We build end-of-line packing machines and sell them from a catalogue to small food and parts packers, who still stack their cartons by hand.
We want a collaborative six-axis palletizing arm on a lifting column, complete with pedestal and vacuum gripper.

1. Payload 30 kg at the tool flange, gripper included. Reach 1,800 mm.
2. It fills one pallet of up to 1,200 × 1,000 mm beside it, stacked to 2,100 mm. Cartons measure about 400 × 300 mm and are at least 150 mm high.
3. Five cartons a minute.
4. Tool face to ISO 9409-1-80-6-M8, as customers own other grippers.
5. People work beside it without a fence. A power cut must not drop the arm or the carton. The lowered lift leaves at least 25 mm for a finger above the column.
6. Floor space at most 750 × 2,100 mm, cables aside. It may be anchored to concrete.
7. At most 450 kg complete, because many customers have a 500 kg goods lift.
8. Supply: 230 V single phase, 1,900 W typical, and compressed air at 6 bar.
9. The arm is protected to IP54. Column and pedestal stand in dry halls.
10. The lift can be greased without taking column or arm apart.
11. We expect to sell 500 a year. Parts and labour should stay under €25,000 each.
12. We are a machining and sheet-metal shop. Tooling for the whole product may cost €150,000, and our fitters have hand tools and one hoist.

## Design

**What the shoulder has to hold**

With the tool down, the worst static case is the arm stretched level. The payload alone gives 30 × 9.81 × 1.8 = 530 N m at the shoulder (J2). I estimate 41 kg of links and joints beyond J2, centred 1.13 m out, which adds 454 N m. The total of about 984 N m sizes the shoulder, the column and the floor fixing.

**Links that step out and back**

The upper arm is 900 mm, the forearm 750 mm and the wrist offset 150 mm, which makes 1,800 mm. The joints sit beside the links, so the elbow can fold far back, though not through a full turn: the wrist would meet the upper arm. The forearm steps back 174 mm at the elbow and the wrist steps out 150 mm, so the load ends 24 mm out of the upper arm's plane. Stepping outward at both would put it 324 mm out and twist the upper arm with 30 × 9.81 × 0.324 = 95 N m.

**Three joint sizes for six axes**

One size throughout would be cheapest to stock, but it fails. A shoulder joint at the elbow weighs about 10 kg more, which adds 10 × 9.81 × 0.9 = 88 N m at J2. The total of 1,072 N m passes the 1,060 N m that the joint is rated for. Six sizes would multiply patterns and gauges, so the cost aim settles on three.

- J1 and J2: 8.3 N m × 160 × 0.8 efficiency = 1,060 N m, 1,400 at peak. J1 carries no weight about its axis. Reaching 120°/s in 0.4 s with about 160 kg m² takes 840 N m, motor inertia aside.
- J3: the payload needs 265 N m and the forearm and wrists about 132. The joint gives 4.6 × 120 × 0.8 = 440 N m.
- J4 to J6: with the tool down, the payload hangs 150 mm from J4 and needs 44 N m. Each joint gives 1.5 × 100 × 0.8 = 120 N m in a working cycle. With the tool down, J5 and J6 carry almost no weight about their axes.

**Inside a joint**

A planetary gear with 3 arc minutes of play would let the tool move 1.6 mm at full reach. A strain wave gear avoids that and leaves a hollow centre for the wires. One crossed roller bearing carries the output. A single ring of screws clamps bearing, spacer, gear and motor case to a ledge in the A356 housing.

The brake sits on the motor shaft and closes without current. At J2 it holds 10 × 160 = 1,600 N m against 984, at J3 5 × 120 = 600 against 397, and at the wrists 1.5 × 100 = 150 against a tipped payload's 107, the wrist's own weight aside. The motor and the output each have an absolute encoder, so the arm knows its position at power-up.

Housings are cast, then turned and milled. The nose of each joint enters the next socket and is held by radial screws under a peel-off band. One screw stands 6° off its pitch, so the joint goes together one way only.

**Long links without long castings**

Cast links would need large tools, and tooling is limited. The links are 6061-T6 tubes bonded to turned collars. Only the bent elbow piece is cast, in A356.

Stiffness decides the section. Taken over the full links, the 140 × 8 mm upper tube lets the tool sink 1.0 mm under the payload, and the 114 × 6 mm forearm tube adds 0.35 mm. A steel tube of the same weight and diameter would be under 3 mm thick. It would be about 13% stiffer, but boring its ends for the joints would leave less than 2 mm of wall. The bond is 40 mm long at 62.8 mm radius: 984 / (π × 0.0628² × 0.04) = 2 MPa. A pin at each end keeps the links in register.

**A lift that reaches over the stack**

The stroke is 900 mm, which puts the shoulder axis between 1,615 and 2,515 mm. At the top, the arm works from above a 2,100 mm stack.

With plastic slide pads, 0.2 mm of play over the 152 mm between guide centres would move the tool 2.4 mm. I use two size 25 profile rails with four carriages. At J1's peak each rail takes 1,400 / 0.096 = 14.6 kN sideways, so the rails lie in milled grooves and are backed with resin. Both column tubes are 6063-T6 extrusions. The yearly 500 justify the dies, and aluminium keeps the mass down.

Fully raised, the inner tube stands 0.99 m above the upper carriages. The payload tilts it about 0.8 mrad, which is 1.4 mm at the tool.

About 160 kg moves, or 1.6 kN. A belt would be cheaper, but its failure would drop that beside people. A 32 × 10 ball screw with a braked 750 W gear motor is rated for 3,500 N at 100 mm/s. It moves the arm from layer to layer.

**A narrow stand that must be anchored**

The column stands on four steel pillars 106 mm high, which leave room to lower the gear motor off the screw. Four jaws under the deck brace it at 886 mm. A welded S235 frame carries this. The 304 hood only covers it, 12 mm clear of the frame's sides.

Standing free, the rest of the machine resists tipping with about 392 × 9.81 × 0.264 = 1,015 N m. The stretched arm uses 800 of it, and an emergency stop would use more. All eight feet have anchor lugs.

**Gripper, air and wires**

Four 75 mm cups seal on about 71 mm. At 0.8 bar they pull 4 × π/4 × 0.071² × 80,000 = 1,270 N, against a weight of 294 N. The ejector's valve is open without current, so after a power cut the vacuum stays on while air pressure lasts.

Power at 48 V and EtherCAT run inside the arm from board to board. Air runs in an outer hose with a sliding tail and a coil. A cable chain follows the lift.

**Building and servicing it**

Each joint is built in its housing on the bench and run in. The column is built aside, aligned, then bedded in resin. It goes on the pillars, followed by motor, deck, jaws and hood. The arm is built outward from J1 and lowered onto the foot. Its wires are threaded through each face and plugged into the boards before the caps close. The carriages are greased from outside the column, and the ball nut through a window behind the door.

**Check against the brief**

1. Payload and reach: reach is met, 900 + 750 + 150 = 1,800 mm with the tool down. Payload isn't shown, as J2's 7% static margin rests on my estimate of 41 kg. Before release the links and joints must be weighed and J2's torque worked out over a cycle; if it passes 1,060 N m, they must get lighter.
2. Pallet: met for reach with its long side along the pedestal's left, from 300 mm out. The farthest carton centre is at 1,218 mm. On a 150 mm pallet the arm reaches 1,373 mm in the lowest layer. On top of the stack J4 stands at 2,100 + 208 = 2,308 mm, below the raised shoulder's 2,515. The supply cable drops on the right, so that side is less free. For the nearest low cartons J6 must sit inward of J5, or the wrist meets the hood; this is to be tested.
3. Five a minute: to be tested. Contact limits may slow the arm.
4. Tool face: met, six M8 on 80 mm with a 50 mm pilot.
5. Work without a fence: contact forces are to be tested. Power cut: met for the arm's joints, whose brakes hold by calculation. The lift motor's brake must hold 1,600 × 0.01 / (2π × 5) = 0.5 N m, which is to be tested. Missed for the carton if the compressor stops too, as there is no air reservoir. Before release, one with a non-return valve must feed the ejector while a battery in the controller's cabinet lets the arm set the carton down, within a cycle of 60 / 5 = 12 s; both have to be sized. Grip on real cardboard is to be tested. Finger gap: met, 29 mm above the wiper. Missed at the cable chain, whose links fold in the open and need a risk assessment. Before release, a cover that follows the lift has to be worked out. It must keep fingers out over the whole stroke, pinch none itself, and open for the two carriages' grease nipples behind it.
6. Floor space: missed until the arm's controller has a place. The pedestal takes 663 × 1,850 mm over the lugs, but the controller has its own cabinet, which isn't counted in that. Only cables are exempt, so the cabinet has to be worked out to fit into the 2,100 − 1,850 = 250 mm left behind the pedestal.
7. Mass: to be tested. The arm is put at 93 kg. The drawn parts of the rest add up to about 340 kg, more than the first estimate of 300, and the controller's cabinet comes on top. 450 − 433 leaves 17 kg for it, the air reservoir and the chain's cover; any more must come off the base plate, whose stiffness then has to be worked out.
8. Supply: 1,000 W for the arm and 900 W for the lift, to be tested. The air regulator is set for 6 bar.
9. IP54: to be tested. Lip seals, O-rings and gaskets close the joints. Metal on metal would leave the seam under the foot open, so the foot goes down on a bead of sealant inside its ring of screws, renewed whenever the foot comes off.
10. Greasing: met. Four nipples stand outside the column, and with the lift fully down the ball nut's nipple faces its 20 mm window.
11. Cost: not costed. Three joint sizes and tube links serve it. Parts and labour have to be priced against the €25,000.
12. Tooling: not costed. Turned collars and laser-cut plates serve it. Patterns, moulds and dies must be added up against the €150,000. The column and arm need the hoist.

The model still lacks the controller's cabinet with its battery, the air reservoir with its non-return valve and the chain's cover.

These weak spots stay open:

- The 48 V bus is held to 60 A, so a fully loaded arm slows. One shoulder joint at rated torque and full speed already takes 8.3 × 335 = 2,780 W, or 58 A before losses. The five cartons a minute have to be worked out within that limit.
- The wrists have little to spare for a tilted load. A 250 mm high carton held sideways needs 30 × 9.81 × 0.333 = 98 N m at J5, of the 120 that it is rated for. Tipped forward, it needs 30 × 9.81 × √(0.15² + 0.333²) = 107 N m at J4, the wrist's own weight aside, so the tilt allowed has to be worked out.
- Above 600 mm of lift the chain's first link swings out, by 64° at the top, and the lines hang in a free loop. It needs room in the chain's cover and a flexing test.
- No arm joint has a hard stop. The controller must keep the arm off itself and its column, and spare the hose. Its zones have to be proved on the machine.
- The gear's centring fits have 0.03 mm of play, so those parts are gauged and paired.
- At J1's peak the two dowels at the column's top take 1,400 / 0.112 = 12.5 kN each if screw friction gives nothing. That is about 250 MPa in shear, too much for soft pins, so the column's dowels are hardened. Their holes in the aluminium need a test.

design.py (build123d, millimetres) builds the pieces and their assembly, and ends with product, the parts list, where each made piece names the folder of its shop programs. Its other words: bodies: what moves as one, the first standing still; joins: how the copies of a body hold; joints: a tree, each at 0 in the pose drawn; stops: copies that meet at the end of a range; loops: pins that close a linkage; couples: gears, screws, belts and cables; cables: drawn only; order: each copy with the way it comes from, and how far; show: about six seconds of the product at work; stands: false if it is held, hung or bolted down; mounted: what a wall, door or bench holds; yearly: how many are made in a year; spec: the ratings, loads, sizes and flows of such a product; drives: what moves each axis; tools: tool points with their payload; tolerances: datums, sizes and fits that matter, by piece. Part 1 of 4:

FILE: design.py
"""Six-axis palletizing cobot, 30 kg and 1,800 mm, on a lifting column, with its vacuum gripper."""

import math
from dataclasses import dataclass
from functools import cache
from typing import NamedTuple

from build123d import *


# ---- Arm: links and pose
SHOULDER_HEIGHT = 180  # foot to the J2 axis
UPPER_ARM = 900
FOREARM = 750
ELBOW_SIDE = 90  # J3's seam to the forearm's middle plane
HEADING = 214  # where the arm reaches, from +x
UPPER_RISE = 21
FORE_RISE = -74.5
GRIPPER_TURN = 8

# ---- Fits and small sizes that all joints share
PILOT_PLAY = 0.08  # off the diameter of a spigot
GEAR_PLAY, CUP_PILOT = 0.03, 3  # off the diameters that centre the gear, which are gauged and paired; the flexspline's boss goes so far into the output bearing
BOND_GAP = 0.1  # off the diameter of a bonded shaft
TUBE_GAP, TUBE_STOCK, TUBE_SEAT = 0.2, 0.8, 41  # off the diameter of a spigot that is bonded into a link's tube; bored off that tube's wall, and how deep
KEY_ANGLE = 6  # one radial screw of each socket stands so far off its pitch, so that the joint goes together one way only
SEAT_GRIP = 0.016  # on the diameter of a bearing's tight seats
RUBBER_GRIP = 0.15  # on the radius of a seal or bush
CORD, GROOVE_DEPTH, GROOVE_W, GROOVE_AT = 2, 1.5, 3, 3.2  # a socket's O-ring; its groove lies so far inside the rim
SEAM = 1  # between a housing and the link that it turns
BAND_T = 0.61
HEAD_SUNK = 0.7  # a radial screw's head lies so far under its seat
GASKET_T, GASKET_GAP = 3, 2
CAP_DRAFT, CAP_DISH = 1, 0.8
CAP_FLOOR, CAP_WASHER = 2, (7, 0.5)  # under a cap screw's head
BEARING_W, WASHER_T, SHAFT_SEAL_W = 7, 0.8, 4
CASE_NOSE = 2.5  # holds the rotor's seal, ahead of the motor case's flange
RING_T, RING_GROOVE, RING_SUNK, RING_PROUD = 1.2, 1.3, 0.7, 1.6  # retaining rings: thickness, groove, and their widths in it and out of it
BOSS_WALL = 4.5  # round the front bearing, where a stator nests
ROTOR_RIM, ROTOR_WEB, ROTOR_HUB = 6, 6, 3  # of the large rotors; the rim is magnets and the iron behind them
PLATE_T, PLATE_PILOT, CARRIER_PILOT = 6, 2, 1.5
AIR_GAP = 0.25  # on each side of a released brake's disc
SPLINE_TEETH, SPLINE_W, SPLINE_H, SPLINE_PLAY = 18, 3, 1.5, 0.03  # the brake's disc slides on these
FLAT, FLAT_PLAY = 1, 0.08  # depth of the drive flats on a rotor shaft, and the hubs' play on them
BOARD_T, BOARD_POST, POST_STUD = 1.6, 8, 5
PAD_T, PAD_FREE = 1, 1.2  # the gap pad under a bridge, squeezed and free
HEAD_L, HEAD_W, HEAD_H, HEAD_PITCH = 10, 16, 5.5, 10  # encoder read heads
HUB_L, HUB_WALL, TRACK_W, SET_SCREW = 3.5, 4, 1.5, 2.5  # encoder rings
POST_ANGLES = (60, 180, 300)
BRAKE_ANGLES = (90, 210, 330)
PLATE_ANGLES = (75, 165, 255, 345)
MOTOR_LEAD, TUBE_POWER, TUBE_BUS, SET_ANGLE = 120, 318, 245, 270  # degrees round the axis
PLUG_PITCH, PLUG_PEGS = 5.7, (5.17, 2.33)  # the large motor sockets; their pegs, from the last contact and from the middle
BUS_D, SENSOR_D, BRAKE_D = 3, 1.5, 2  # leads
OUTPUT_SCREWS = 8
CLIP_T, CLIP_R, CLIP_W, CLIP_FOOT, CLIP_H = 1.52, 1.5, 8, 13, 10  # cable holder
CLIP_HOLE = 4  # from the foot's end

PITCH = {2.5: 0.45, 3: 0.5, 4: 0.7, 5: 0.8, 6: 1, 8: 1.25, 10: 1.5, 12: 1.75, 16: 2}
FINE_PITCH = {12: 1, 16: 1, 20: 1.5, 25: 1.5}  # of switches, sockets, glands and the ball screw's lock nut
TAP_DRILL = {2.5: 2.05, 3: 2.5, 4: 3.3, 5: 4.2, 6: 5, 8: 6.8, 10: 8.5, 12: 10.2, 16: 14}
CLEARANCE = {2.5: 2.9, 3: 3.4, 4: 4.5, 5: 5.5, 6: 6.6, 8: 9, 10: 11, 12: 13.5, 16: 17.5}
CAP_HEAD = {2.5: 4.5, 3: 5.5, 4: 7, 5: 8.5, 6: 10, 8: 13, 10: 16, 12: 18}
KEY = {2.5: 2, 3: 2.5, 4: 3, 5: 4, 6: 5, 8: 6, 10: 8, 12: 10}
BUTTON_HEAD = {3: 5.7, 5: 9.5, 6: 10.5, 8: 14}
SUNK_HEAD = 2.24  # ISO 10642, times the thread
POINT = 0.3  # a 118 degree drill's point, times its diameter


@dataclass(frozen=True, eq=False)
class Module:
    """One size of joint. Its origin is where its axis (z, toward the cap) crosses that of its branch (x)."""

    name: str
    # Outside
    r: float
    band_r: float
    band_w: float
    reach: float  # origin to the seam on the output side
    branch: float  # origin to the branch's end
    top: float
    rim: float  # the slanted rim crosses the axis here
    slant: float
    blend: float
    cap_round: float
    cap_dish: float  # radius of the shallow dish in its crown
    # Walls and socket
    wall: float
    cap_wall: float
    socket_r: float
    pocket_r: float
    floor: float
    radial: tuple  # count, thread, length
    window: float
    # Output bearing and strain wave gear
    gear_size: int
    ratio: int
    gear_r: float
    gear_circle: float
    gear_screws: tuple  # count, thread, length
    seal_w: float
    roller_w: float
    race_r: float
    hub_r: float
    race_screws: tuple  # circle's radius, thread, length
    cup_screws: tuple  # circle's radius, thread, length
    cup_r: float
    cup_l: float
    cup_boss: float
    spline_w: float
    cam_w: float
    # Motor, brake and boards
    case_r: float
    case_flange: float
    ledge_t: float
    stator_r: float
    gap_r: float
    stack: float
    end_turn: float
    nest: float  # the stator reaches so far forward round the front bearing's boss
    shaft_d: float
    bearing_d: float
    tube_d: float
    bore_d: float
    plate_screws: tuple  # thread, length
    brake_r: float
    brake_h: float
    brake_screws: tuple  # thread, length
    deck: float  # of the encoder carrier
    tube_bearing: tuple  # bore, outside, width
    cut_at: float  # axis to the carrier's open side
    heat_boss: tuple  # width, and from that side inward
    post_r: float
    cap_post: float
    board_r: float
    board_flat: float  # axis to the edge that the branch's leads come over
    board_hole: float
    motor_socket: tuple  # from the axis, width, contacts in a row
    leads: tuple  # a motor wire's diameter, its hole, the holes' radius, and degrees between them
    power: dict  # by socket: a core's diameter, and the socket's width and height
    # Ratings in N m: at the joint (the motor's, times the ratio, times 0.8), of the motor (rated, peak, and for one ampere) and of the brake
    rated: float
    peak: float
    motor: tuple
    brake: float
    grams: tuple  # gear set, output bearing, stator and rotor, brake

    # Stations along the axis, from the output to the cap
    nose = property(lambda m: -m.reach - m.band_w)
    front = property(lambda m: -m.reach + SEAM)
    roller0 = property(lambda m: m.front + m.seal_w + 1)
    roller1 = property(lambda m: m.roller0 + m.roller_w)
    spline1 = property(lambda m: m.roller1 + m.cup_l)
    spline0 = property(lambda m: m.spline1 - m.spline_w)
    cam1 = property(lambda m: m.seal0 - 1)
    cam0 = property(lambda m: m.cam1 - m.cam_w)
    seal0 = property(lambda m: m.spline1 - CASE_NOSE)
    ledge0 = property(lambda m: m.spline1 + m.case_flange)
    ledge1 = property(lambda m: m.ledge0 + m.ledge_t)
    bearing0 = property(lambda m: m.seal0 + SHAFT_SEAL_W + 1.5)
    bearing1 = property(lambda m: m.bearing0 + BEARING_W)
    case_floor = property(lambda m: m.bearing1 + 2.5)
    hub0 = property(lambda m: m.case_floor + 1 + m.end_turn)
    stack0 = property(lambda m: m.hub0 - m.nest)
    stack1 = property(lambda m: m.stack0 + m.stack)
    rear0 = property(lambda m: m.stack1 + 3)
    plate0 = property(lambda m: m.stack1 + m.end_turn + 1 + PLATE_PILOT)
    plate1 = property(lambda m: m.plate0 + PLATE_T)
    brake1 = property(lambda m: m.plate1 + m.brake_h)
    shaft1 = property(lambda m: m.brake1 + 6)
    carrier0 = property(lambda m: m.shaft1 + 1)
    carrier1 = property(lambda m: m.carrier0 + m.deck)
    board0 = property(lambda m: m.carrier1 + BOARD_POST)
    board1 = property(lambda m: m.board0 + BOARD_T)
    post_top = property(lambda m: m.board1 + m.cap_post)
    # Radii that follow from the others
    seat_r = property(lambda m: m.band_r - BAND_T)
    spigot_r = property(lambda m: m.socket_r - PILOT_PLAY / 2)
    pilot_r = property(lambda m: m.gear_r - GEAR_PLAY / 2)
    carrier_r = property(lambda m: m.stator_r - 0.5)
    ledge_r = property(lambda m: m.case_r + 0.5)
    plate_circle = property(lambda m: (m.case_r + m.stator_r) / 2)
    end_r = property(lambda m: m.shaft_d / 2 - 1)
    ring_r = property(lambda m: m.shaft_d / 2 + 7)
    head_x = property(lambda m: -m.ring_r - 0.5 - HEAD_L / 2)
    window_z = property(lambda m: m.ledge1 + 4 + m.window / 2)
    duct_r = property(lambda m: (m.case_r + m.r - m.wall) / 2)

    def rim_plane(self, above=0.0):
        tilt = math.radians(self.slant)
        return Plane((0, 0, self.rim), (math.cos(tilt), 0, math.sin(tilt)), (-math.sin(tilt), 0, math.cos(tilt))).offset(above)


SHOULDER = Module(
    "Shoulder", r=95, band_r=92, band_w=26, reach=104, branch=132, top=118, rim=47, slant=28, blend=16, cap_round=22, cap_dish=62,
    wall=6, cap_wall=3, socket_r=83, pocket_r=70, floor=12, radial=(12, 8, 20), window=50,
    gear_size=50, ratio=160, gear_r=88, gear_circle=78, gear_screws=(12, 8, 80), seal_w=5, roller_w=20, race_r=64, hub_r=40,
    race_screws=(52, 8, 25), cup_screws=(30, 12, 45), cup_r=63.5, cup_l=50, cup_boss=14, spline_w=24, cam_w=18,
    case_r=66.5, case_flange=6, ledge_t=14, stator_r=57.5, gap_r=42.5, stack=48, end_turn=5, nest=0, shaft_d=45, bearing_d=58, tube_d=32, bore_d=28,
    plate_screws=(4, 50), brake_r=46, brake_h=23, brake_screws=(4, 30), deck=6, tube_bearing=(35, 44, 5), cut_at=48, heat_boss=(66, 15),
    post_r=50.5, cap_post=12, board_r=76, board_flat=62, board_hole=18, motor_socket=(62, 43, 6), leads=(5.5, 7.5, 51, 11), power={"tube": (5.5, 22, 10.6), "branch": (5.5, 22, 10.6)},
    rated=1060, peak=1400, motor=(8.3, 11, 0.14), brake=10, grams=(3200, 2600, (1630, 820), 950))
ELBOW = Module(
    "Elbow", r=76, band_r=73, band_w=20, reach=84, branch=104, top=96, rim=47, slant=22, blend=12, cap_round=22, cap_dish=44,
    wall=5, cap_wall=3, socket_r=65, pocket_r=55, floor=10, radial=(12, 6, 16), window=40,
    gear_size=40, ratio=120, gear_r=70, gear_circle=62, gear_screws=(12, 6, 65), seal_w=5, roller_w=16, race_r=51, hub_r=32,
    race_screws=(41, 6, 25), cup_screws=(23, 10, 40), cup_r=51, cup_l=40, cup_boss=15, spline_w=20, cam_w=14,
    case_r=54, case_flange=5, ledge_t=12, stator_r=47, gap_r=36, stack=38, end_turn=4, nest=8, shaft_d=35, bearing_d=47, tube_d=25, bore_d=22,
    plate_screws=(4, 45), brake_r=40, brake_h=18, brake_screws=(4, 25), deck=5, tube_bearing=(30, 37, 4), cut_at=41, heat_boss=(42, 12),
    post_r=50.5, cap_post=8, board_r=62, board_flat=47, board_hole=18, motor_socket=(52, 26, 3), leads=(3.5, 5, 42.7, 9), power={"tube": (3, 14, 5.2), "branch": (5.5, 17, 8.4)},
    rated=440, peak=580, motor=(4.6, 6, 0.15), brake=5, grams=(1700, 1350, (770, 520), 560))
WRIST = Module(
    "Wrist", r=52, band_r=50, band_w=18, reach=68, branch=82, top=78, rim=41, slant=20, blend=11, cap_round=15, cap_dish=30,
    wall=4, cap_wall=2.5, socket_r=44, pocket_r=36, floor=8, radial=(8, 4, 12), window=30,
    gear_size=25, ratio=100, gear_r=48, gear_circle=43.8, gear_screws=(8, 4, 50), seal_w=4, roller_w=12, race_r=34, hub_r=22,
    race_screws=(28, 4, 16), cup_screws=(16, 6, 25), cup_r=32, cup_l=28, cup_boss=8, spline_w=14, cam_w=10,
    case_r=39.5, case_flange=4, ledge_t=10, stator_r=34, gap_r=22, stack=20, end_turn=4.5, nest=0, shaft_d=30, bearing_d=42, tube_d=20, bore_d=18,
    plate_screws=(3, 40), brake_r=31, brake_h=14, brake_screws=(3, 20), deck=4, tube_bearing=(25, 32, 4), cut_at=30, heat_boss=(28, 7),
    post_r=36.5, cap_post=6, board_r=45, board_flat=37, board_hole=11, motor_socket=(37.5, 18, 3), leads=(2, 3.2, 32.6, 8), power={"tube": (3, 14, 5.2), "branch": (3, 14, 5.2)},
    rated=120, peak=175, motor=(1.5, 2.2, 0.15), brake=1.5, grams=(520, 470, (304, 76), 240))
MODULES = (SHOULDER, ELBOW, WRIST)

# ---- Links
UPPER_D, UPPER_WALL = 140, 8
FORE_D, FORE_WALL = 114, 6
LOWER_COLLAR, UPPER_COLLAR = 24, 12  # lengths between socket and tube
SPIGOT_L, SPIGOT_WALL = 40, 8  # inside the tubes
TUBE_PIN = (5, 14)  # clocks a bonded joint
ELBOW_END, CUFF_L, CUFF_D = 106, 20, 122  # J3 axis to the end of the bend; the cuff from there to the tube
ELBOW_FULL, ELBOW_WALL, ELBOW_SECTIONS = 2.6, 6, 7
CONE_L = 78
UPPER_START = SHOULDER.branch + LOWER_COLLAR
UPPER_L = UPPER_ARM - ELBOW.branch - UPPER_COLLAR - UPPER_START
FORE_L = FOREARM - WRIST.branch - CONE_L - ELBOW_END - CUFF_L

FOOT_R, FOOT_RIM, FOOT_H = 118, 12, SHOULDER_HEIGHT - SHOULDER.reach
FOOT_CIRCLE, FOOT_SEAT, FOOT_POCKET_R = 105, 16, 22
FOOT_POCKET_AT = 116
FOOT_ANGLES = range(30, 360, 60)
FOOT_DOWELS = (120, 300)  # a round pin centres the foot, and a diamond pin clocks it
DIAMOND_SHANK, DIAMOND_GRIP, DIAMOND_LAND, DIAMOND_PLAY = 6, 0.012, 2.2, 0.025  # the shank is m6
INLET_Z, INLET_X, INLET_SPOT = 27, 95, 30
TYPE_PLATE = (54, -95, -35, 0.5)  # on the first housing: degrees, from and to, thickness

TOOL_FACE = -140
TOOL_CIRCLE, TOOL_PILOT, TOOL_SCREW = 40, 25, 8  # ISO 9409-1-80-6-M8
TOOL_ANGLES = range(30, 360, 60)
LIGHT_Z, LIGHT_W, LIGHT_T, LIGHT_HOLES = -93, 6, 3, 6
TOOL_BOARD_Z, TOOL_BOARD_R, TOOL_BOARD_CIRCLE = -97, 40, 36
TOOL_LEADS = {"power": (0, -8), "bus": (0, 6), "tool": (17, 4)}  # sockets on the tool board
TOOL_ROOM_R, TOOL_ROOM_Z = 31, -124
TOOL_SOCKET_Z, TOOL_SOCKET_ANGLE, TOOL_SOCKET_SEAT = -111, 30, 48.5

# ---- Gripper and hose
CROSS_T, CUP_X, CUP_Y, CROSS_ARM = 7.94, 88, 130, 17
CROSS_HUB = (56, 92)
CUP_D, CUP_DROP, STEM_TOP, STEM_PORT = 75, 60, 22, 16
EJECTOR, EJECTOR_Y, EJECTOR_PITCH = (70, 28, 28), -72, 50
HOSE_D, STRAP_W, STRAP_T = 25, 28, 2.5
UPPER_STRAPS = ((222, 35), (620, 35))  # along the link, and turned about it
FORE_STRAPS = ((152, -8), (540, -15))
HOLDER_REACH, LONG_HOLDER_REACH = 36, 60
HOSE_TAIL = (-82, 102, 50)  # from the shoulder: outward, up and sideways; the hose slides in its holders, and the wrist draws on this tail
COIL_R, COIL_PITCH, COIL_TURNS = 36, 11, 4  # the air tube's self-retracting coil pays out for that and for the first joint

# ---- Pedestal
CABINET_X, CABINET_TOP = (-200, 335), 900
CABINET_Y, SKIRT_Y, SKIRT_Z = (-445, 385), (-870, 980), 140
SKIN_T, SKIN_R, LIP = 1.9, 2, 15
BASE_Z, BASE_T, SKIRT_LAP = 42, 15.88, 4
BOX, BOX_WALL, POST_Y, DECK_T = 50, 6, (-330, 260), 7.94
FRAME_GAP, BASE_GAP, COLUMN_GAP, SKIRT_SLOT = 12, 0.5, 6, 11  # room for the scatter of the welded frame and hood
JAW, JAW_SLOT, JAW_SCREWS = (120, 45), 17, (40, 25)  # four jaws under the deck are pushed against the column and screwed tight
DECK_Y = (-400, 360)
SKIRT_SCREW_Y = (-780, -200, 400, 900)
DOOR_Y, DOOR_Z, DOOR_LAP = (-352, 282), (150, 775), 48
DOOR_SCREW_Z = (200, 725)
HOOK_Z, HOOK_DROP, HOOK_D, HOOK_HEAD = 640, 14, 8, 12  # the door hangs in two keyholes
HANDLE_AT, HANDLE, HANDLE_H, HANDLE_PITCH = (-296, 502), (36, 126), 8, 100
LOCK_AT = (-23, 856)
CONTROL_AT, CONTROL, CONTROL_PITCH = (-37, -305), (320, 112, 78), (260, 30)
SOCKET_PANEL, SOCKET_PANEL_Z, SOCKET_PANEL_SUNK = (88, 26, 3), 20, 1
JUNCTION_AT, JUNCTION = (265, -303), (48, 165, 30)
GROMMET_AT, GROMMET_D = (235, 50), 36
AIR_AT = (240, 325)
MAINS_INLET, AIR_INLET = (235, 480), (235, 540)  # in the base plate
EARTH_AT, HOOD_EARTH, DOOR_EARTH = ((170, 420), (230, 370), (200, 130)), (430, 200), (170, 240)  # studs for mains, hood and door
FEET_AT = [(x, y) for x in (-150, 285) for y in (-720, -170, 170, 830)]  # the middle four carry the column
FRONT_CABLE_X, FRONT_CABLE_DRIFT = (208, 226), 90

# ---- Lifting column
STROKE, RAISED = 900, 15  # fully down, the top plate still leaves room for a finger
MOUNT_Z, TOP_T = 1450, 15.88
OUTER, OUTER_WALL, OUTER_PORT, OUTER_TOP = 163, 7, 71, 1372
LINES_AT, LINE_W = (-61, 0, 61), 2  # V grooves in the outer tube's front and back
INNER, INNER_PORT, INNER_L, INNER_ROUND = 129, 51, 1185, 14
LID_T, WIPER_T, WIPER = 12.7, 5, 150
# Inside the column
GUIDE_H, RAIL_W, RAIL_H, RAIL_L, RAIL_PITCH, RAIL_END, RAIL_SUNK = 36, 23, 22, 1180, 60, 20, 2
CARRIAGE, CARRIAGE_HOLES = (70, 84), (57, 45)
BED, RIB_H, FILL_HOLE = 1.5, 7.5, (4, 25)  # each carriage is bedded in resin between two ribs, which takes up the extrusions' scatter and holds it sideways
RECESS_W, WEB = 74, 10
OUTER_DOWELS, INNER_DOWELS, DOWEL_IN = ((74, 48), (-74, -48)), ((35, 44), (-35, -44)), 10  # take the first joint's torque; their holes are reamed through plate and tube together
PILLAR_AT, PILLAR_D, PILLAR_H = 100, 36, 106
SOLE, SOLE_T, SUPPORT_PITCH, SUPPORT_T, SUPPORT_D = 244, 19.05, 60, 13, 63
SUPPORT_PILOT, SUPPORT_BORE = 11, (15, 4.5)  # the bearing unit goes so far into the sole; its screws' heads are sunk, out of the buffer's stroke
SCREW_D, SCREW_LEAD, JOURNAL_D = 32, 10, 25
LOCK_NUT_D, LOCK_NUT_FACE, LOCK_NUT_H, LOCK_NUT_SLOT = 38, 32, 7, (5, 2)  # DIN 981, KM5
NUT_D, NUT_L, NUT_FLANGE, NUT_SCREWS = 50, 90, 14, (32, 56)
GEARBOX, GEARBOX_H, GEARBOX_EARS, DRIVE_END = 90, 80, (30, 92), 24  # its screws stand outside the tube; it drops off the screw's end and slides out between the pillars
SWITCH_GAP, SWITCH_EARLY = 1.5, 10  # to the inner tube; before each end of the stroke
CHAIN_X, CHAIN_W, CHAIN_H, CHAIN_PITCH = 140, 75, 36, 50
CHAIN_FRONT, CHAIN_BEND_Z, CHAIN_LINKS = -48, 1075, (6, 9, 6)  # links in the fixed run, the bend and the moving run
CHAIN_BEND, CHAIN_PLAY = 100, 1  # the links fold one way only, down to this radius, and have a degree of play; their stops are left off
# The fixed run lasts for 600 of the stroke. Above that the first link swings out in its anchor: by 64 degrees at the top, where the ends are 931 apart on 1,050 of chain.
CHAIN_SWING = [-3, 70]
CHAIN_PLATE, CHAIN_PLATE_T = ((50, 182), (1245, 1378)), 3.04
CHAIN_PLATE_SCREWS = [(60, z) for z in (1266, 1308, 1350)]
CHAIN_END_SCREWS = [(CHAIN_X - 18, 1362), (CHAIN_X + 18, 1362), (CHAIN_X - 15, 1344), (CHAIN_X - 15, 1329)]
LAMP_AT, MAST_AT, TAIL_Y = (54, 415), (103, 405), 442  # the shoulder's cap passes the light with 30 to spare
TOP_R = 120

INSIDE_X = (CABINET_X[0] + SKIN_T, CABINET_X[1] - SKIN_T)
BASE_TOP = BASE_Z + BASE_T
DECK_Z = CABINET_TOP - SKIN_T - DECK_T
FRAME_X = (INSIDE_X[0] + FRAME_GAP, INSIDE_X[1] - FRAME_GAP)
POST_X = (FRAME_X[0] + BOX / 2, FRAME_X[1] - BOX / 2)
DECK_SCREWS = [(x, y) for x in (-110, 70, 250) for y in POST_Y]
CONTROL_SCREWS = [(CONTROL_AT[0] + side * CONTROL_PITCH[0] / 2, CONTROL_AT[1] + CONTROL_PITCH[1]) for side in (-1, 1)]
DOOR_SCREWS = [(y, z) for y in POST_Y for z in DOOR_SCREW_Z]
SOLE_Z = BASE_TOP + PILLAR_H
SOLE_TOP = SOLE_Z + SOLE_T
TOP_Z = MOUNT_Z - TOP_T
CHAIN_R = CHAIN_PITCH / 2 / math.sin(math.pi / 2 / CHAIN_LINKS[1])
CHAIN_Y = CHAIN_FRONT + 2 * CHAIN_R
CHAIN_TOP = CHAIN_BEND_Z + CHAIN_LINKS[0] * CHAIN_PITCH
INNER_Z = TOP_Z - INNER_L
NUT_Z = INNER_Z - TOP_T  # the nut's flange bears here
WALL_X = OUTER / 2 - OUTER_WALL
RAIL_X = WALL_X - BED - GUIDE_H
RECESS_X = RAIL_X + RAIL_SUNK
RAIL_Z = (INNER_L - RAIL_L) / 2  # on the inner tube
RAIL_SCREW_Z = range(RAIL_END, RAIL_L, RAIL_PITCH)
CARRIAGE_Z = (INNER_Z + STROKE - RAISED + CARRIAGE[1] / 2, OUTER_TOP - 2 - CARRIAGE[1] / 2)
SWITCH_Z = (NUT_Z - RAISED + SWITCH_EARLY, NUT_Z - RAISED + STROKE - SWITCH_EARLY)  # they sense the nut plate's lower edge


# ---- Sketches, holes and patterns
class Corner(NamedTuple):
    size: float
    round: bool


def cham(size=0.5):
    return Corner(size, False)


def rad(size):
    return Corner(size, True)


class Bore(NamedTuple):
    """A drilled hole: d is its thread if it has one, and depth that of its full diameter."""

    at: tuple
    along: tuple
    d: float
    depth: float
    thread: float = 0
    sink: float = 0
    blind: bool = False
    reamed: bool = False
    flat: bool = False  # a spot face
    fine: bool = False

    pitch = property(lambda h: (FINE_PITCH if h.fine else PITCH)[h.d])
    tap_drill = property(lambda h: h.d - h.pitch if h.fine else TAP_DRILL[h.d])


UP, DOWN = (0, 0, 1), (0, 0, -1)


def polar(r, angle):
    return r * math.cos(math.radians(angle)), r * math.sin(math.radians(angle))


def spaced(count):
    return [(k + 0.5) * 360 / count for k in range(count)]


def keyed(count):
    return [angle + KEY_ANGLE * (k == 0) for k, angle in enumerate(spaced(count))]


def square(dx, dy=None):
    return [(sx * dx, sy * (dy or dx)) for sx, sy in ((1, 1), (-1, 1), (-1, -1), (1, -1))]


def rectangle(xs, ys, *corner):
    return [(xs[i], ys[j], *corner) for i, j in ((0, 0), (1, 0), (1, 1), (0, 1))]


def path(points):
    """A closed outline with its corners worked out: (x, y, r), reached by an arc of radius r (positive turns left) or by a line."""
    out = []
    for k, point in enumerate(points):
        here = Vector(*point[:2])
        if len(point) == 2:
            out.append((here.X, here.Y, 0))
            continue
        back, on = ((Vector(*points[i % len(points)][:2]) - here).normalized() for i in (k - 1, k + 1))
        size, is_round = point[2]
        run = size / math.tan(math.acos(back.dot(on)) / 2) if is_round else size
        a, b = here + back * run, here + on * run
        out += [(a.X, a.Y, 0), (b.X, b.Y, math.copysign(size, on.cross(back).Z) if is_round else 0)]
    return [p for p, before in zip(out, out[-1:] + out) if math.dist(p[:2], before[:2]) > 1e-6]


def sketch(points, plane=Plane.XY, holes=()):
    """The face inside an outline, less holes: outlines, or (x, y, d)."""
    with BuildSketch(plane) as drawn:
        for k, loop in enumerate((points, *holes)):
            mode = Mode.SUBTRACT if k else Mode.ADD
            if isinstance(loop, tuple):
                with Locations(loop[:2]):
                    Circle(loop[2] / 2, mode=mode)
                continue
            nodes = path(loop)
            with BuildLine():
                for a, b in zip(nodes[-1:] + nodes, nodes):
                    RadiusArc(a[:2], b[:2], -b[2]) if b[2] else Line(a[:2], b[:2])
            make_face(mode=mode)
    return drawn.sketch


def half(points):
    """A half section, (r, z), to revolve about z."""
    return sketch(points, Plane.XZ)


def ring(r0, r1, z0, z1, *corner):
    return rectangle((r0, r1), (z0, z1), *corner)


def facing(at, way, x_dir=None):
    """A place whose z points this way."""
    return (Plane(at, x_dir, way) if x_dir else Plane(at, z_dir=way)).location


@cache
def drill_shape(d, depth, thread, sink, blind):
    core = TAP_DRILL[d] if thread and blind else d
    mouth = [(sink / 2 + 1, -1), (d / 2, (sink - d) / 2)] if sink else [(d / 2, 0)]
    step = [(d / 2, thread), (core / 2, thread)] if core < d else []
    with BuildPart() as tool:
        revolve(half([(0, mouth[0][1]), *mouth, *step, (core / 2, depth), (0, depth + POINT * core * blind)]), Axis.Z)
    return tool.part


def drilled(holes):
    """What these holes take away."""
    return [facing(h.at, h.along) * drill_shape(h.d, h.depth, h.thread, h.sink, h.blind) for h in holes]


def plain(at, along, thread, depth, sunk=False):
    return Bore(at, along, CLEARANCE[thread], depth, sink=round(SUNK_HEAD * thread, 2) * sunk)


def tapped(at, along, thread, depth, fine=False):
    return Bore(at, along, thread, depth, depth, fine=fine)


def tapped_blind(at, along, thread, length):
    return Bore(at, along, thread, length + math.ceil(3 * PITCH[thread]), length, blind=True)


def radial(r, z, angle):
    return (*polar(r, angle), z), (*polar(-1, angle), 0)


def radial_sunk(r, z, count, thread, depth):
    return [Bore(*radial(r, z, a), CLEARANCE[thread], depth, sink=round(SUNK_HEAD * thread + 2 * HEAD_SUNK, 2)) for a in keyed(count)]


def moved_holes(place, holes):
    turn = Location((0, 0, 0), tuple(place.orientation))
    return [h._replace(at=tuple((place * Pos(h.at)).position), along=tuple((turn * Pos(h.along)).position)) for h in holes]


def heads(holes, sunk=0.0):
    """Where the screws of these holes bear."""
    return [facing(Vector(h.at) + Vector(h.along) * sunk, -Vector(h.along)) for h in holes]


def turned(outline, holes=()):
    with BuildPart() as piece:
        revolve(half(outline), Axis.Z)
        if holes:
            add(drilled(holes), mode=Mode.SUBTRACT)
    return piece.part


def plate(outline, thickness, cutouts=(), holes=()):
    with BuildPart() as piece:
        extrude(sketch(outline, holes=cutouts), thickness, dir=UP)
        if holes:
            add(drilled(holes), mode=Mode.SUBTRACT)
    return piece.part


def folded(line, thickness, radius):
    """The section of a sheet whose outer face follows this line, and which folds to the left."""
    ways = [(Vector(*b) - Vector(*a)).normalized() for a, b in zip(line, line[1:])]
    lefts = [Vector(-w.Y, w.X) for w in ways]
    inner = [Vector(*p) + (a + b) * (thickness / (1 + a.dot(b))) for p, a, b in zip(line, lefts[:1] + lefts, lefts + lefts[-1:])]
    outside = [line[0], *((*p, rad(radius + thickness)) for p in line[1:-1]), line[-1]]
    inside = [(p.X, p.Y, rad(radius)) if 0 < k < len(line) - 1 else (p.X, p.Y) for k, p in enumerate(inner)]
    return outside + inside[::-1]


# ---- Standard parts
@cache
def make_screw(standard, d, length):
    tip = [(0, -length), (d / 2, -length, cham(min(0.12 * d, 0.6)))]
    if standard == "ISO4762":
        top, key = d, KEY[d]
        head = [(d / 2, 0), (CAP_HEAD[d] / 2, 0), (CAP_HEAD[d] / 2, top, cham(0.1 * d))]
    elif standard == "ISO7380":
        top, key = 0.55 * d, 0.65 * d
        head = [(d / 2, 0), (BUTTON_HEAD[d] / 2, 0), (BUTTON_HEAD[d] / 2, 0.15 * top), (0.7 * d, 0.65 * top), (0.42 * d, top)]
    elif standard == "ISO4026":
        top, key = 0, 0.5 * d
        head = [(d / 2, 0)]
    else:
        top, key = 0, 0.62 * d
        head = [(d / 2, -(SUNK_HEAD - 1) * d / 2), (SUNK_HEAD * d / 2, 0)]
    with BuildPart() as screw:
        revolve(half([*tip, *head, (0, top)]), Axis.Z)
        with BuildSketch(Plane.XY.offset(top)):
            RegularPolygon(key / 2, 6, major_radius=False)
        extrude(amount=-0.45 * d, mode=Mode.SUBTRACT)
    return screw.part


@cache
def make_dowel(d, length):
    return turned([(0, 0), (d / 2, 0, cham(0.1 * d)), (d / 2, length, cham(0.1 * d)), (0, length)])


@cache
def make_diamond_pin(d, head, shank):
    """It stands on its shoulder at z = 0. The head is relieved toward +x and -x, where the other pin is, and bears on two lands."""
    r, stem = (d - DIAMOND_PLAY) / 2, (DIAMOND_SHANK + DIAMOND_GRIP) / 2
    with BuildPart() as pin:
        revolve(half([(0, -shank), (stem, -shank, cham()), (stem, 0), (r, 0), (r, head, cham(0.1 * d)), (0, head)]), Axis.Z)
        with BuildSketch():
            Circle(d)
            side = [(DIAMOND_LAND / 2, d / 2), (0.4 * d, 0), (DIAMOND_LAND / 2, -d / 2)]
            Polygon(*side[::-1], *((-x, y) for x, y in side), align=None, mode=Mode.SUBTRACT)
        extrude(amount=head, mode=Mode.SUBTRACT)
    return pin.part


@cache
def make_nut(d, flats, height):
    with BuildPart() as nut:
        with BuildSketch():
            RegularPolygon(flats / 2, 6, major_radius=False)
            Circle(d / 2, mode=Mode.SUBTRACT)
        extrude(amount=height)
    return nut.part


@cache
def make_washer(bore, d, thickness):
    return turned(ring(bore / 2, d / 2, 0, thickness))


@cache
def make_o_ring(bore):
    with BuildPart() as seal:
        Torus((bore + CORD) / 2, CORD / 2)
    return seal.part


@cache
def make_post(length):
    """Hexagon spacer, M3 male and female."""
    with BuildPart() as post:
        with BuildSketch():
            RegularPolygon(2.5, 6, major_radius=False, rotation=30)
        extrude(amount=length)
        Cylinder(1.5, POST_STUD, align=(Align.CENTER, Align.CENTER, Align.MAX))
        with Locations((0, 0, length)):
            Cylinder(1.5, post_depth(length), align=(Align.CENTER, Align.CENTER, Align.MAX), mode=Mode.SUBTRACT)
    return post.part


def post_depth(length):
    return min(length - 1, 7)


# ---- Joint modules: housing and cap
def branch_place(m):
    """The branch's end: z out of the socket, x toward the cap."""
    return facing((m.branch, 0, 0), (1, 0, 0), UP)


def socket_holes(m, rim):
    """Radial screws under the band of a socket that opens toward +z."""
    return radial_sunk(m.seat_r, rim - m.band_w / 2, *m.radial[:2], m.seat_r - m.socket_r + 1)


def socket_outline(m, rim):
    """From the band's shoulder over the rim to the socket's floor."""
    return [(m.seat_r, rim - m.band_w), (m.seat_r, rim, cham(0.3)), (m.socket_r, rim, cham(0.8)), (m.socket_r, rim - m.band_w)]


@cache
def housing_skin(m):
    """Barrel and branch, blended, and longer than the housing at all three ends."""
    spare = 30
    with BuildPart() as skin:
        with BuildSketch(Plane.XY.offset(m.front - spare)):
            Circle(m.r)
        extrude(amount=m.top - m.front + 2 * spare)
        with BuildSketch(Plane.YZ):
            Circle(m.band_r)
        extrude(amount=m.branch + spare)
        fillet([e for e in skin.edges() if e.geom_type not in (GeomType.LINE, GeomType.CIRCLE)], m.blend)
    return skin.part


def barrel_room(m, stock=0.0):
    """Gear seat, ledge and motor room."""
    mouth = [(m.gear_r - stock, m.front - 30)] if stock else [(m.gear_r + 0.5, m.front - 30), (m.gear_r + 0.5, m.front), (m.gear_r, m.front + 0.5)]
    seat = [(m.gear_r - stock, m.ledge0 - stock, *[rad(3)] * bool(stock)), (m.ledge_r - stock, m.ledge0 - stock, cham())]
    return [(0, m.front - 30), *mouth, *seat, (m.ledge_r - stock, m.ledge1), (m.r - m.wall, m.ledge1, rad(3)), (m.r - m.wall, m.top + 30), (0, m.top + 30)]


@cache
def branch_room(m):
    """The branch's hollow, and the window that takes the cables into the barrel."""
    with BuildPart() as room:
        with BuildSketch(Plane.YZ):
            Circle(m.socket_r - 3)
        extrude(amount=m.branch + 30)
        Cylinder(m.r - 0.5, 3 * m.top, rotation=(0, 0, 180), mode=Mode.SUBTRACT)
        fillet([e for e in room.edges() if e.geom_type not in (GeomType.LINE, GeomType.CIRCLE)], 2)
        with BuildSketch(Plane.YZ.offset(m.ledge_r - 10)):
            with Locations((0, m.window_z)):
                Circle(m.window / 2)
        extrude(amount=m.branch - m.ledge_r)
    return room.part


def housing_holes(m):
    count, thread, _ = m.gear_screws
    ledge = [tapped((*polar(m.gear_circle, a), m.ledge0), UP, thread, m.ledge_t + 1) for a in spaced(count)]
    return ledge + moved_holes(branch_place(m), socket_holes(m, 0))


def housing_nose(m):
    top = m.front + m.r + 3 - m.band_r
    return [(m.gear_r, m.front), (m.band_r, m.front), (m.r + 3, top), (m.r + 5, top)]


@cache
def make_housing(m):
    far = m.r + 40
    with BuildPart() as housing:
        add(housing_skin(m))
        split(bisect_by=m.rim_plane(), keep=Keep.BOTTOM)
        nose = housing_nose(m)
        revolve(half([(0, m.front - 40), (0, m.front), *nose[1:], (nose[-1][0], m.front - 40)]), Axis.Z, mode=Mode.SUBTRACT)
        revolve(half(barrel_room(m)), Axis.Z, mode=Mode.SUBTRACT)
        add(branch_room(m), mode=Mode.SUBTRACT)
        socket = [(0, 40), (far, 40), (far, -m.band_w), *socket_outline(m, 0), (0, -m.band_w)]
        revolve(branch_place(m) * half(socket), Axis.X, mode=Mode.SUBTRACT)
        add(drilled(housing_holes(m)), mode=Mode.SUBTRACT)
    return housing.part


def cap_outline(m, inset=0.0):
    low = m.rim - m.r * math.tan(math.radians(m.slant))
    wall_at = lambda z: m.r - inset - (z - low) * math.tan(math.radians(CAP_DRAFT))
    top, floor = m.top - inset, m.top - inset - CAP_DISH
    crown = [(m.cap_dish + 1.5, top, rad(3)), (m.cap_dish - 1.5, floor, rad(3))]
    return [(0, low - 10), (wall_at(low - 10), low - 10), (wall_at(top), top, rad(m.cap_round - inset)), *crown, (0, floor)]


def cap_boss(m):
    """A screw boss, which rests on a post, and the recess and hole in it."""
    seat, lean = m.post_top + CAP_FLOOR, 0.4
    boss = [(0, m.post_top), (5.2, m.post_top, rad(0.8)), (5.2 + lean, m.top), (0, m.top)]
    recess = [(0, m.post_top), (1.7, m.post_top), (1.75, seat), (3.7, seat, rad(0.2)), (3.7 + lean, m.top + 1), (0, m.top + 1)]
    return turned(boss), turned(recess)


def post_places(m, z=0.0):
    return [Rot(Z=a) * Pos(m.post_r, 0, z) for a in POST_ANGLES]


@cache
def cap_room(m):
    with BuildPart() as room:
        revolve(half(cap_outline(m, m.cap_wall)), Axis.Z)
        add([p * cap_boss(m)[0] for p in post_places(m)], mode=Mode.SUBTRACT)
        fillet(room.edges(Select.NEW), 1)
    return room.part


@cache
def cap_skin(m):
    with BuildPart() as skin:
        revolve(half(cap_outline(m)), Axis.Z)
        add([p * cap_boss(m)[1] for p in post_places(m)], mode=Mode.SUBTRACT)
        split(bisect_by=m.rim_plane(GASKET_GAP), keep=Keep.TOP)
    return skin.part


@cache
def make_cap(m):
    with BuildPart() as cap:
        add(cap_skin(m))
        add(cap_room(m), mode=Mode.SUBTRACT)
    return cap.part


def gasket_radii(m):
    """Half axes of the gasket's outer and inner edge."""
    return [(r / math.cos(math.radians(m.slant)), r) for r in (m.r - 0.6, m.r - m.wall - 0.6)]


@cache
def make_gasket(m):
    outer, inner = gasket_radii(m)
    with BuildPart() as gasket:
        with BuildSketch():
            Ellipse(*outer)
            Ellipse(*inner, mode=Mode.SUBTRACT)
        extrude(amount=GASKET_T)
    return gasket.part


def band_arc(m):
    """Degrees that the band covers; its ends leave a seam of 1."""
    return 360 - math.degrees(1 / m.band_r)


@cache
def make_band(m):
    with BuildPart() as band:
        revolve(half(ring(m.seat_r, m.band_r, 0.2, m.band_w - 0.4)), Axis.Z, band_arc(m))
    return band.part


@cache
def make_type_plate():
    arc, z0, z1, thickness = TYPE_PLATE
    with BuildPart() as foil:
        revolve(half(ring(SHOULDER.r, SHOULDER.r + thickness, z0, z1)), Axis.Z, arc)
    return foil.part


# ---- Joint modules: output side
def spigot_outline(m, z):
    """The nose that goes into a socket from +z, and stops on its floor at z."""
    return [(m.pocket_r, z, cham()), (m.spigot_r, z, cham(0.8))]


def spigot_groove(m, z):
    """For the O-ring of a spigot whose nose is at z: r0, r1, z0, z1."""
    middle = z + m.band_w - GROOVE_AT
    return m.socket_r - GROOVE_DEPTH, m.spigot_r, middle - GROOVE_W / 2, middle + GROOVE_W / 2


def grooved(outline, groove, holes):
    with BuildPart() as piece:
        revolve(half(outline), Axis.Z)
        revolve(half(ring(*groove)), Axis.Z, mode=Mode.SUBTRACT)
        add(drilled(holes), mode=Mode.SUBTRACT)
    return piece.part


def output_outline(m):
    floor, back = m.roller0 - m.floor, m.roller0 - 0.5
    hub, end, seat = m.hub_r - GEAR_PLAY / 2, m.roller1 - CUP_PILOT, m.tube_d / 2 + BOND_GAP / 2
    return [(m.bore_d / 2, floor, cham(1)), (m.pocket_r, floor, rad(1)), *spigot_outline(m, m.nose), (m.spigot_r, back, cham(0.8)),
            (m.race_r - 2, back), (m.race_r - 2.5, m.roller0), (hub, m.roller0), (hub, end, cham()),
            (seat, end, cham()), (seat, floor + 3), (m.bore_d / 2, floor + 3)]


def output_circle(m, screws, depth, offset=0.0):
    return [plain((*polar(screws[0], a + offset), m.roller0 - m.floor), UP, screws[1], depth) for a in spaced(OUTPUT_SCREWS)]


def race_holes(m):
    return output_circle(m, m.race_screws, m.floor)


def cup_holes(m):
    return output_circle(m, m.cup_screws, m.floor + m.roller_w - CUP_PILOT, 180 / OUTPUT_SCREWS)


def spigot_holes(m, z):
    return [tapped(*radial(m.socket_r, z + m.band_w / 2, a), m.radial[1], m.socket_r - m.pocket_r + 1) for a in keyed(m.radial[0])]


@cache
def make_output_flange(m):
    return grooved(output_outline(m), spigot_groove(m, m.nose), race_holes(m) + cup_holes(m) + spigot_holes(m, m.nose))


def cable_tube_outline(m, stock=0.0):
    return ring(m.bore_d / 2, m.tube_d / 2 + stock, m.roller0 - m.floor + 3, m.board0 - 0.2 * BOARD_POST, cham(0.3))


@cache
def make_cable_tube(m):
    return turned(cable_tube_outline(m))


def gear_holes(m, z0, z1):
    count, thread, _ = m.gear_screws
    return [plain((*polar(m.gear_circle, a), z0), UP, thread, z1 - z0) for a in spaced(count)]


def race_threads(m):
    return [tapped((*h.at[:2], m.roller0), UP, m.race_screws[1], m.roller_w) for h in race_holes(m)]


def cup_threads(m):
    return [tapped((*h.at[:2], m.roller1 - CUP_PILOT), UP, m.cup_screws[1], m.cup_boss + CUP_PILOT) for h in cup_holes(m)]


def raceway(m, r):
    middle, roller = (m.roller0 + m.roller1) / 2, m.roller_w / 4
    return [(r, m.roller0), (r, middle - roller), (r + roller, middle), (r, middle + roller), (r, m.roller1)]


@cache
def make_roller_inner(m):
    return turned([(m.hub_r, m.roller0, cham()), *raceway(m, m.race_r), (m.hub_r, m.roller1, cham())], race_threads(m))


@cache
def make_roller_outer(m):
    thread = m.gear_screws[1]
    step_r, step_z, r = m.gear_circle - CAP_HEAD[thread] / 2 - 0.5, m.roller0 + thread, m.pilot_r
    outline = [*raceway(m, m.race_r + 0.05), (r, m.roller1, cham()), (r, step_z), (step_r, step_z), (step_r, m.roller0)]
    return turned(outline, gear_holes(m, step_z, m.roller1))


def spacer_outline(m):
    return ring(m.gear_circle - m.gear_screws[1] - 1, m.gear_r - PILOT_PLAY, m.roller1, m.spline0, cham())


@cache
def make_gear_spacer(m):
    return turned(spacer_outline(m), gear_holes(m, m.roller1, m.spline0))


@cache
def make_circular_spline(m):
    return turned(ring(m.cup_r + 1, m.pilot_r, m.spline0, m.spline1, cham()), gear_holes(m, m.spline0, m.spline1))


@cache
def make_flexspline(m):
    """Its boss is centred in the bore of the output bearing."""
    pilot = m.hub_r - GEAR_PLAY / 2
    z, end, inner, bore = m.roller1, m.spline1 - 2, m.cup_r - 0.8, m.tube_d / 2 + 0.5
    outline = [(bore, z - CUP_PILOT), (pilot, z - CUP_PILOT, cham()), (pilot, z + 1), (m.cup_r, z + 1, rad(2)), (m.cup_r, m.spline0), (m.cup_r + 0.9, m.spline0 + 1), (m.cup_r + 0.9, end),
               (inner, end), (inner, z + 1.8, rad(1.2)), (m.hub_r, z + 1.8), (m.hub_r, z + m.cup_boss), (bore, z + m.cup_boss)]
    return turned(outline, cup_threads(m))


def shaft_flat(m, z0, z1):
    """What fills a hub's bore beside the rotor shaft's flat."""
    with BuildPart() as segment:
        with BuildSketch(Plane.XY.offset(z0)):
            Circle(m.end_r + 0.5)
            split(bisect_by=Plane.YZ.offset(m.end_r - FLAT + FLAT_PLAY))
        extrude(amount=z1 - z0)
    return segment.part


@cache
def make_wave_generator(m):
    """Its nose holds the seal that runs on the cable tube."""
    z0, z1, r, nose = m.cam0, m.cam1, m.cup_r - 0.9, m.cam0 - SHAFT_SEAL_W - 0.5
    race, hub = r - 0.6 * m.cam_w, m.end_r + 4
    with BuildPart() as cam:
        revolve(half([(m.end_r, nose, cham(0.3)), (hub, nose, cham()), (hub, z0), (hub + 1, z0 + m.cam_w / 3), (race - 1, z0 + m.cam_w / 3), (race, z0),
                      (r, z0, cham()), (r, z1, cham()), (m.end_r, z1)]), Axis.Z)
        add(shaft_flat(m, z0, z1))
    return cam.part


def seal_outline(r0, r1, z0, z1):
    """A shaft seal, its lip toward z1."""
    web = z0 + 0.35 * (z1 - z0)
    return [(r0 + 1, z0), (r1, z0, cham(0.3)), (r1, z1, cham(0.3)), (r1 - 1, z1), (r1 - 1, web), (r0 + 1.8, web), (r0 + 1.2, z1), (r0, z1), (r0, z1 - 0.25 * (z1 - z0))]


@cache
def make_output_seal(m):
    return turned(seal_outline(m.spigot_r - RUBBER_GRIP, m.gear_r + RUBBER_GRIP, m.front + 0.5, m.front + m.seal_w - 0.5))


@cache
def make_tube_seal(m):
    return turned(seal_outline(m.tube_d / 2 - RUBBER_GRIP, m.end_r + RUBBER_GRIP, m.cam0, m.cam0 - SHAFT_SEAL_W))


# ---- Joint modules: motor, brake and encoders
def case_outline(m):
    seal, seat, lip = m.shaft_d / 2 + 5, (m.bearing_d - SEAT_GRIP) / 2, m.bearing_d / 2 - 2.5
    z, stator = m.seal0, m.stator_r + BOND_GAP / 2
    lip = min(lip, seal - 1)
    floor = [(stator, m.case_floor)] if m.nest else [(stator, m.stack0), (m.stator_r - 1.5, m.stack0), (m.stator_r - 1.5, m.case_floor, rad(1))]
    return [(lip, z + SHAFT_SEAL_W), (seal, z + SHAFT_SEAL_W), (seal, z, cham()), (seal + 3, z, cham()), (seal + 3, m.spline1), (m.pilot_r, m.spline1, cham()),
            (m.pilot_r, m.ledge0, cham(0.8)), (m.case_r, m.ledge0), (m.case_r, m.plate0, cham(0.3)), (stator, m.plate0, cham(0.3)), *floor,
            (seat, m.case_floor, cham(0.3)), (seat, m.bearing0), (lip, m.bearing0)]


def case_nest(m):
    """Two rings sunk round the front bearing's boss, for the stator's stack and for its end turns: r0, r1, z0, z1."""
    boss = m.bearing_d / 2 + BOSS_WALL
    return [(boss, m.stator_r + BOND_GAP / 2, m.stack0, m.case_floor), (boss, m.stator_r - 1.5, m.case_floor - m.nest, m.stack0)] if m.nest else []


def case_groove(m):
    """For the ring behind the front bearing, which takes the gear's thrust toward the cap."""
    return m.bearing_d / 2 - 1, m.bearing_d / 2 + RING_SUNK, m.bearing1, m.bearing1 + RING_GROOVE


def case_holes(m):
    thread, length = m.plate_screws
    return [tapped_blind((*polar(m.plate_circle, a), m.plate0), DOWN, thread, length - (m.carrier1 - m.plate0) + 1.5) for a in PLATE_ANGLES]


@cache
def make_motor_case(m):
    with BuildPart() as case:
        revolve(half(case_outline(m)), Axis.Z)
        for recess in (case_groove(m), *case_nest(m)):
            revolve(half(ring(*recess)), Axis.Z, mode=Mode.SUBTRACT)
        add(drilled(gear_holes(m, m.spline1, m.ledge0) + case_holes(m)), mode=Mode.SUBTRACT)
    return case.part


@cache
def make_case_ring(m):
    return turned(ring(m.bearing_d / 2 - RING_PROUD, m.bearing_d / 2 + RING_SUNK, m.bearing1, m.bearing1 + RING_T))

def shaft_outline(m, stock=0.0):
    bore, end, journal, seat = m.tube_d / 2 + 1, m.end_r - 0.01, (m.shaft_d + SEAT_GRIP) / 2 + stock, m.shaft_d / 2 + 2
    collar, hub = m.case_floor + 1.5, m.plate1 + 0.5
    return [(bore, m.cam0, cham(0.3)), (end, m.cam0, cham()), (end, m.cam1), (journal, m.cam1, cham()), (journal, m.bearing1), (seat, m.bearing1), (seat, collar),
            (seat + 2, collar), (seat + 2, m.hub0), (seat, m.hub0), (seat, m.rear0, cham(0.3)), (journal, m.rear0), (journal, hub, cham()),
            (end, hub), (end, m.shaft1, cham()), (bore, m.shaft1, cham(0.3))]


def shaft_groove(m):
    return m.shaft_d / 2 - RING_SUNK, m.shaft_d / 2 + 1, m.bearing0 - RING_GROOVE, m.bearing0


def shaft_flats(m):
    return (m.cam0, m.cam1), (m.plate1 + 0.5, m.shaft1)


@cache
def make_rotor_shaft(m):
    with BuildPart() as shaft:
        revolve(half(shaft_outline(m)), Axis.Z)
        revolve(half(ring(*shaft_groove(m))), Axis.Z, mode=Mode.SUBTRACT)
        for z0, z1 in shaft_flats(m):
            with Locations((m.end_r - FLAT, 0, z0)):
                Box(5, m.shaft_d, z1 - z0, align=(Align.MIN, Align.CENTER, Align.MIN), mode=Mode.SUBTRACT)
    return shaft.part


@cache
def make_shaft_ring(m):
    return turned(ring(m.shaft_d / 2 - RING_SUNK, m.shaft_d / 2 + RING_PROUD, m.bearing0 - RING_T, m.bearing0))


@cache
def make_rotor_seal(m):
    return turned(seal_outline(m.shaft_d / 2 - RUBBER_GRIP, m.shaft_d / 2 + 5 + RUBBER_GRIP, m.seal0 + SHAFT_SEAL_W, m.seal0))


def ball_track(r, width, ball):
    return [(r, 0), (r, width / 2 - ball), (r + ball, width / 2), (r, width / 2 + ball), (r, width)]


@cache
def make_bearing_ring(bore, d, width, outer):
    """One ring of a thin ball bearing; the inner one has the balls."""
    r, ball = (d if outer else bore) / 2, (d - bore) / 9
    return turned([(r, 0, cham(0.3)), *ball_track(bore / 2 + 1.7 * ball + 0.05 * outer, width, ball), (r, width, cham(0.3))])


@cache
def make_wave_washer(m):
    # Drawn flat at its fitted height
    return turned(ring(m.bearing_d / 2 - 2.8, m.bearing_d / 2 - 0.3, 0, WASHER_T))


@cache
def make_stator(m):
    inner, outer, turn = m.gap_r + 3, m.stator_r - 2.5, rad(2)
    z0, z1 = m.stack0 - m.end_turn, m.stack1 + m.end_turn
    return turned([(m.gap_r, m.stack0), (inner, m.stack0), (inner, z0, turn), (outer, z0, turn), (outer, m.stack0), (m.stator_r, m.stack0, cham(0.3)),
                   (m.stator_r, m.stack1), (outer, m.stack1), (outer, z1, turn), (inner, z1, turn), (inner, m.stack1), (m.gap_r, m.stack1)])


@cache
def make_rotor(m):
    """The large rotors carry their magnets on a rim, with a web to the hub."""
    bore, r, end, edge = m.shaft_d / 2 + 2 + BOND_GAP / 2, m.gap_r - 0.5, m.stack1 + 1, cham(0.3)
    if m is WRIST:
        return turned(ring(bore, r, m.stack0, end, edge))
    hub, rim, (web0, web1) = bore + ROTOR_HUB, r - ROTOR_RIM, ((m.stack0 + end + side * ROTOR_WEB) / 2 for side in (-1, 1))
    return turned([(bore, m.hub0, edge), (hub, m.hub0), (hub, web0, rad(2)), (rim, web0, rad(2)), (rim, m.stack0), (r, m.stack0, edge),
                   (r, end, edge), (rim, end), (rim, web1, rad(2)), (hub, web1, rad(2)), (hub, end), (bore, end, edge)])


def rear_plate_outline(m):
    seat, lip, boss = m.bearing_d / 2, m.bearing_d / 2 - 2.5, m.bearing_d / 2 + 2.5
    floor, pilot = m.rear0 + BEARING_W + WASHER_T, m.plate0 - PLATE_PILOT
    step, spigot = m.plate1 - CARRIER_PILOT, m.carrier_r - GEAR_PLAY / 2
    return [(lip, floor), (seat, floor), (seat, m.rear0, cham()), (boss, m.rear0, cham(0.3)), (boss, pilot), (m.stator_r, pilot, cham()), (m.stator_r, m.plate0),
            (m.case_r, m.plate0), (m.case_r, step, cham(0.3)), (spigot, step), (spigot, m.plate1, cham(0.3)), (lip, m.plate1, cham(0.3))]


def brake_holes(m):
    return [plain((*polar(m.brake_r - 4.5, a), m.brake1), DOWN, m.brake_screws[0], m.brake_h) for a in BRAKE_ANGLES]


def plate_screw_holes(m, top, bottom):
    return [plain((*h.at[:2], top), DOWN, h.d, top - bottom) for h in case_holes(m)]


def lead_holes(m):
    """The motor's wires leave through the rear plate, so that the motor passes the housing's ledge with them."""
    _, hole, r, pitch = m.leads
    return [Bore((*polar(r, MOTOR_LEAD + k * pitch), m.plate1), DOWN, hole, PLATE_T + PLATE_PILOT) for k in (-1, 0, 1)]


@cache
def make_lead_bush(m):
    wire, hole, *_ = m.leads
    return turned(ring(wire / 2 + 0.1, hole / 2 + RUBBER_GRIP, 0.2 - PLATE_T, -CARRIER_PILOT))


def rear_plate_holes(m):
    brake = [tapped((*h.at[:2], m.plate1), DOWN, m.brake_screws[0], PLATE_T + PLATE_PILOT) for h in brake_holes(m)]
    return plate_screw_holes(m, m.plate1, m.plate0 - PLATE_PILOT) + brake + lead_holes(m)


@cache
def make_rear_plate(m):
    return turned(rear_plate_outline(m), rear_plate_holes(m))


def disc_span(m):
    top = m.brake1 - 2
    return top - 2.8, top


@cache
def make_brake_body(m):
    """Coil body, armature, three spacers and cover plate."""
    bore, (z0, z1) = m.end_r + 5, disc_span(m)
    coil = [(bore, m.plate1), (m.brake_r, m.plate1, cham()), (m.brake_r, z0 - 2.5), (m.brake_r - 1, z0 - 2.5), (m.brake_r - 1, z0 - 2), (m.brake_r, z0 - 2), (m.brake_r, z0), (bore, z0)]
    with BuildPart() as brake:
        revolve(half(coil), Axis.Z)
        revolve(half(ring(bore, m.brake_r, z1, z1 + 2)), Axis.Z)
        with BuildSketch(Plane.XY.offset(z0)):
            with Locations([h.at[:2] for h in brake_holes(m)]):
                Circle(3.2)
        extrude(amount=z1 - z0)
        add(drilled(brake_holes(m)), mode=Mode.SUBTRACT)
    return brake.part


def spline(m, z, play=0.0):
    r = m.end_r + 4 - SPLINE_H
    with BuildSketch(Plane.XY.offset(z)) as teeth:
        Circle(r + play)
        with PolarLocations(r, SPLINE_TEETH):
            Rectangle(2 * (SPLINE_H + play), SPLINE_W + 2 * play)
    return teeth.sketch


@cache
def make_brake_hub(m):
    """Shut in between the shaft's shoulder and the encoder ring."""
    z0 = m.plate1 + 0.5
    with BuildPart() as hub:
        extrude(spline(m, z0), m.brake1 - z0)
        revolve(half(ring(0, m.end_r + FLAT_PLAY / 2, z0, m.brake1)), Axis.Z, mode=Mode.SUBTRACT)
        add(shaft_flat(m, z0, m.brake1))
    return hub.part


@cache
def make_brake_disc(m):
    """Floats on its hub, so that armature and cover plate both grip it."""
    z0, z1 = disc_span(m)
    with BuildPart() as disc:
        revolve(half(ring(0, m.brake_r - 8.5, z0 + AIR_GAP, z1 - AIR_GAP)), Axis.Z)
        extrude(spline(m, z0, SPLINE_PLAY), z1 - z0, mode=Mode.SUBTRACT)
    return disc.part


def motor_set_hole(m):
    return [tapped(*radial(m.end_r - FLAT + HUB_WALL, m.brake1 + HUB_L / 2, 0), SET_SCREW, HUB_WALL)]


def output_set_hole(m):
    return [tapped(*radial(m.tube_d / 2 + HUB_WALL, m.carrier1 + HEAD_H - TRACK_W - HUB_L / 2, SET_ANGLE), SET_SCREW, HUB_WALL + 0.2)]


@cache
def make_motor_ring(m):
    z0, z1, hub = m.brake1, m.brake1 + HUB_L, m.end_r - FLAT + HUB_WALL
    with BuildPart() as encoder:
        revolve(half([(m.end_r, z0), (hub, z0), (hub, z1), (m.ring_r, z1), (m.ring_r, m.shaft1), (m.end_r, m.shaft1)]), Axis.Z)
        add(shaft_flat(m, z0, m.shaft1))
        add(drilled(motor_set_hole(m)), mode=Mode.SUBTRACT)
    return encoder.part


@cache
def make_output_ring(m):
    """Its hub runs in a ball bearing in the carrier, which keeps the track true to the read head."""
    bore, journal, hub = (m.tube_d + GEAR_PLAY) / 2, (m.tube_bearing[0] + SEAT_GRIP) / 2, m.tube_d / 2 + HUB_WALL
    z0, z1 = m.carrier1, m.carrier1 + HEAD_H
    z = z1 - TRACK_W
    return turned([(bore, m.carrier0, cham(0.3)), (journal, m.carrier0, cham(0.3)), (journal, z0), (journal + 1, z0), (journal + 1, z - HUB_L), (hub, z - HUB_L), (hub, z),
                   (m.ring_r, z), (m.ring_r, z1), (bore, z1)], output_set_hole(m))


def head_spots(m):
    return [(m.head_x, side * HEAD_PITCH / 2) for side in (-1, 1)]


@cache
def make_read_head(m, upper):
    z0, d = (m.carrier1, CLEARANCE[2.5]) if upper else (m.carrier0 - HEAD_H, 2.5)
    with BuildPart() as head:
        with BuildSketch(Plane.XY.offset(z0)):
            with Locations((m.head_x, 0)):
                RectangleRounded(HEAD_L, HEAD_W, 2.5)
        extrude(amount=HEAD_H)
        with Locations([(*p, z0 + HEAD_H) for p in head_spots(m)]):
            CounterBoreHole(d / 2, 2.4, 2.5) if upper else Hole(d / 2)
    return head.part


LEAD_SIDE = Rot(Z=MOTOR_LEAD - 90)  # its y points to the motor's wires


def toward_leads(u, v):
    return tuple((LEAD_SIDE * Pos(u, v)).position)[:2]


def carrier_outline(m, top):
    """A bell over the brake, centred on the rear plate."""
    foot, seat = m.plate1 - CARRIER_PILOT, (m.tube_bearing[1] + GEAR_PLAY) / 2
    return [(m.carrier_r, foot, cham(0.3)), (m.case_r, foot, cham(0.3)), (m.case_r, top), (seat, top), (seat, m.carrier0, cham(0.3)), (m.carrier_r, m.carrier0)]


def sensor_hole(m):
    return m.head_x + 2.5, -HEAD_W / 2 - 5.5


def carrier_holes(m):
    tap, length = (tapped, m.deck) if m.post_r < m.carrier_r else (tapped_blind, POST_STUD + 1.5)
    posts = [tap((*polar(m.post_r, a), m.carrier1), DOWN, 3, length) for a in POST_ANGLES]
    sensors = [plain((*p, m.carrier1), DOWN, 2.5, m.deck) for p in head_spots(m)] + [Bore((*sensor_hole(m), m.carrier1), DOWN, 7, m.deck)]
    return plate_screw_holes(m, m.carrier1, m.plate1 - CARRIER_PILOT) + posts + sensors
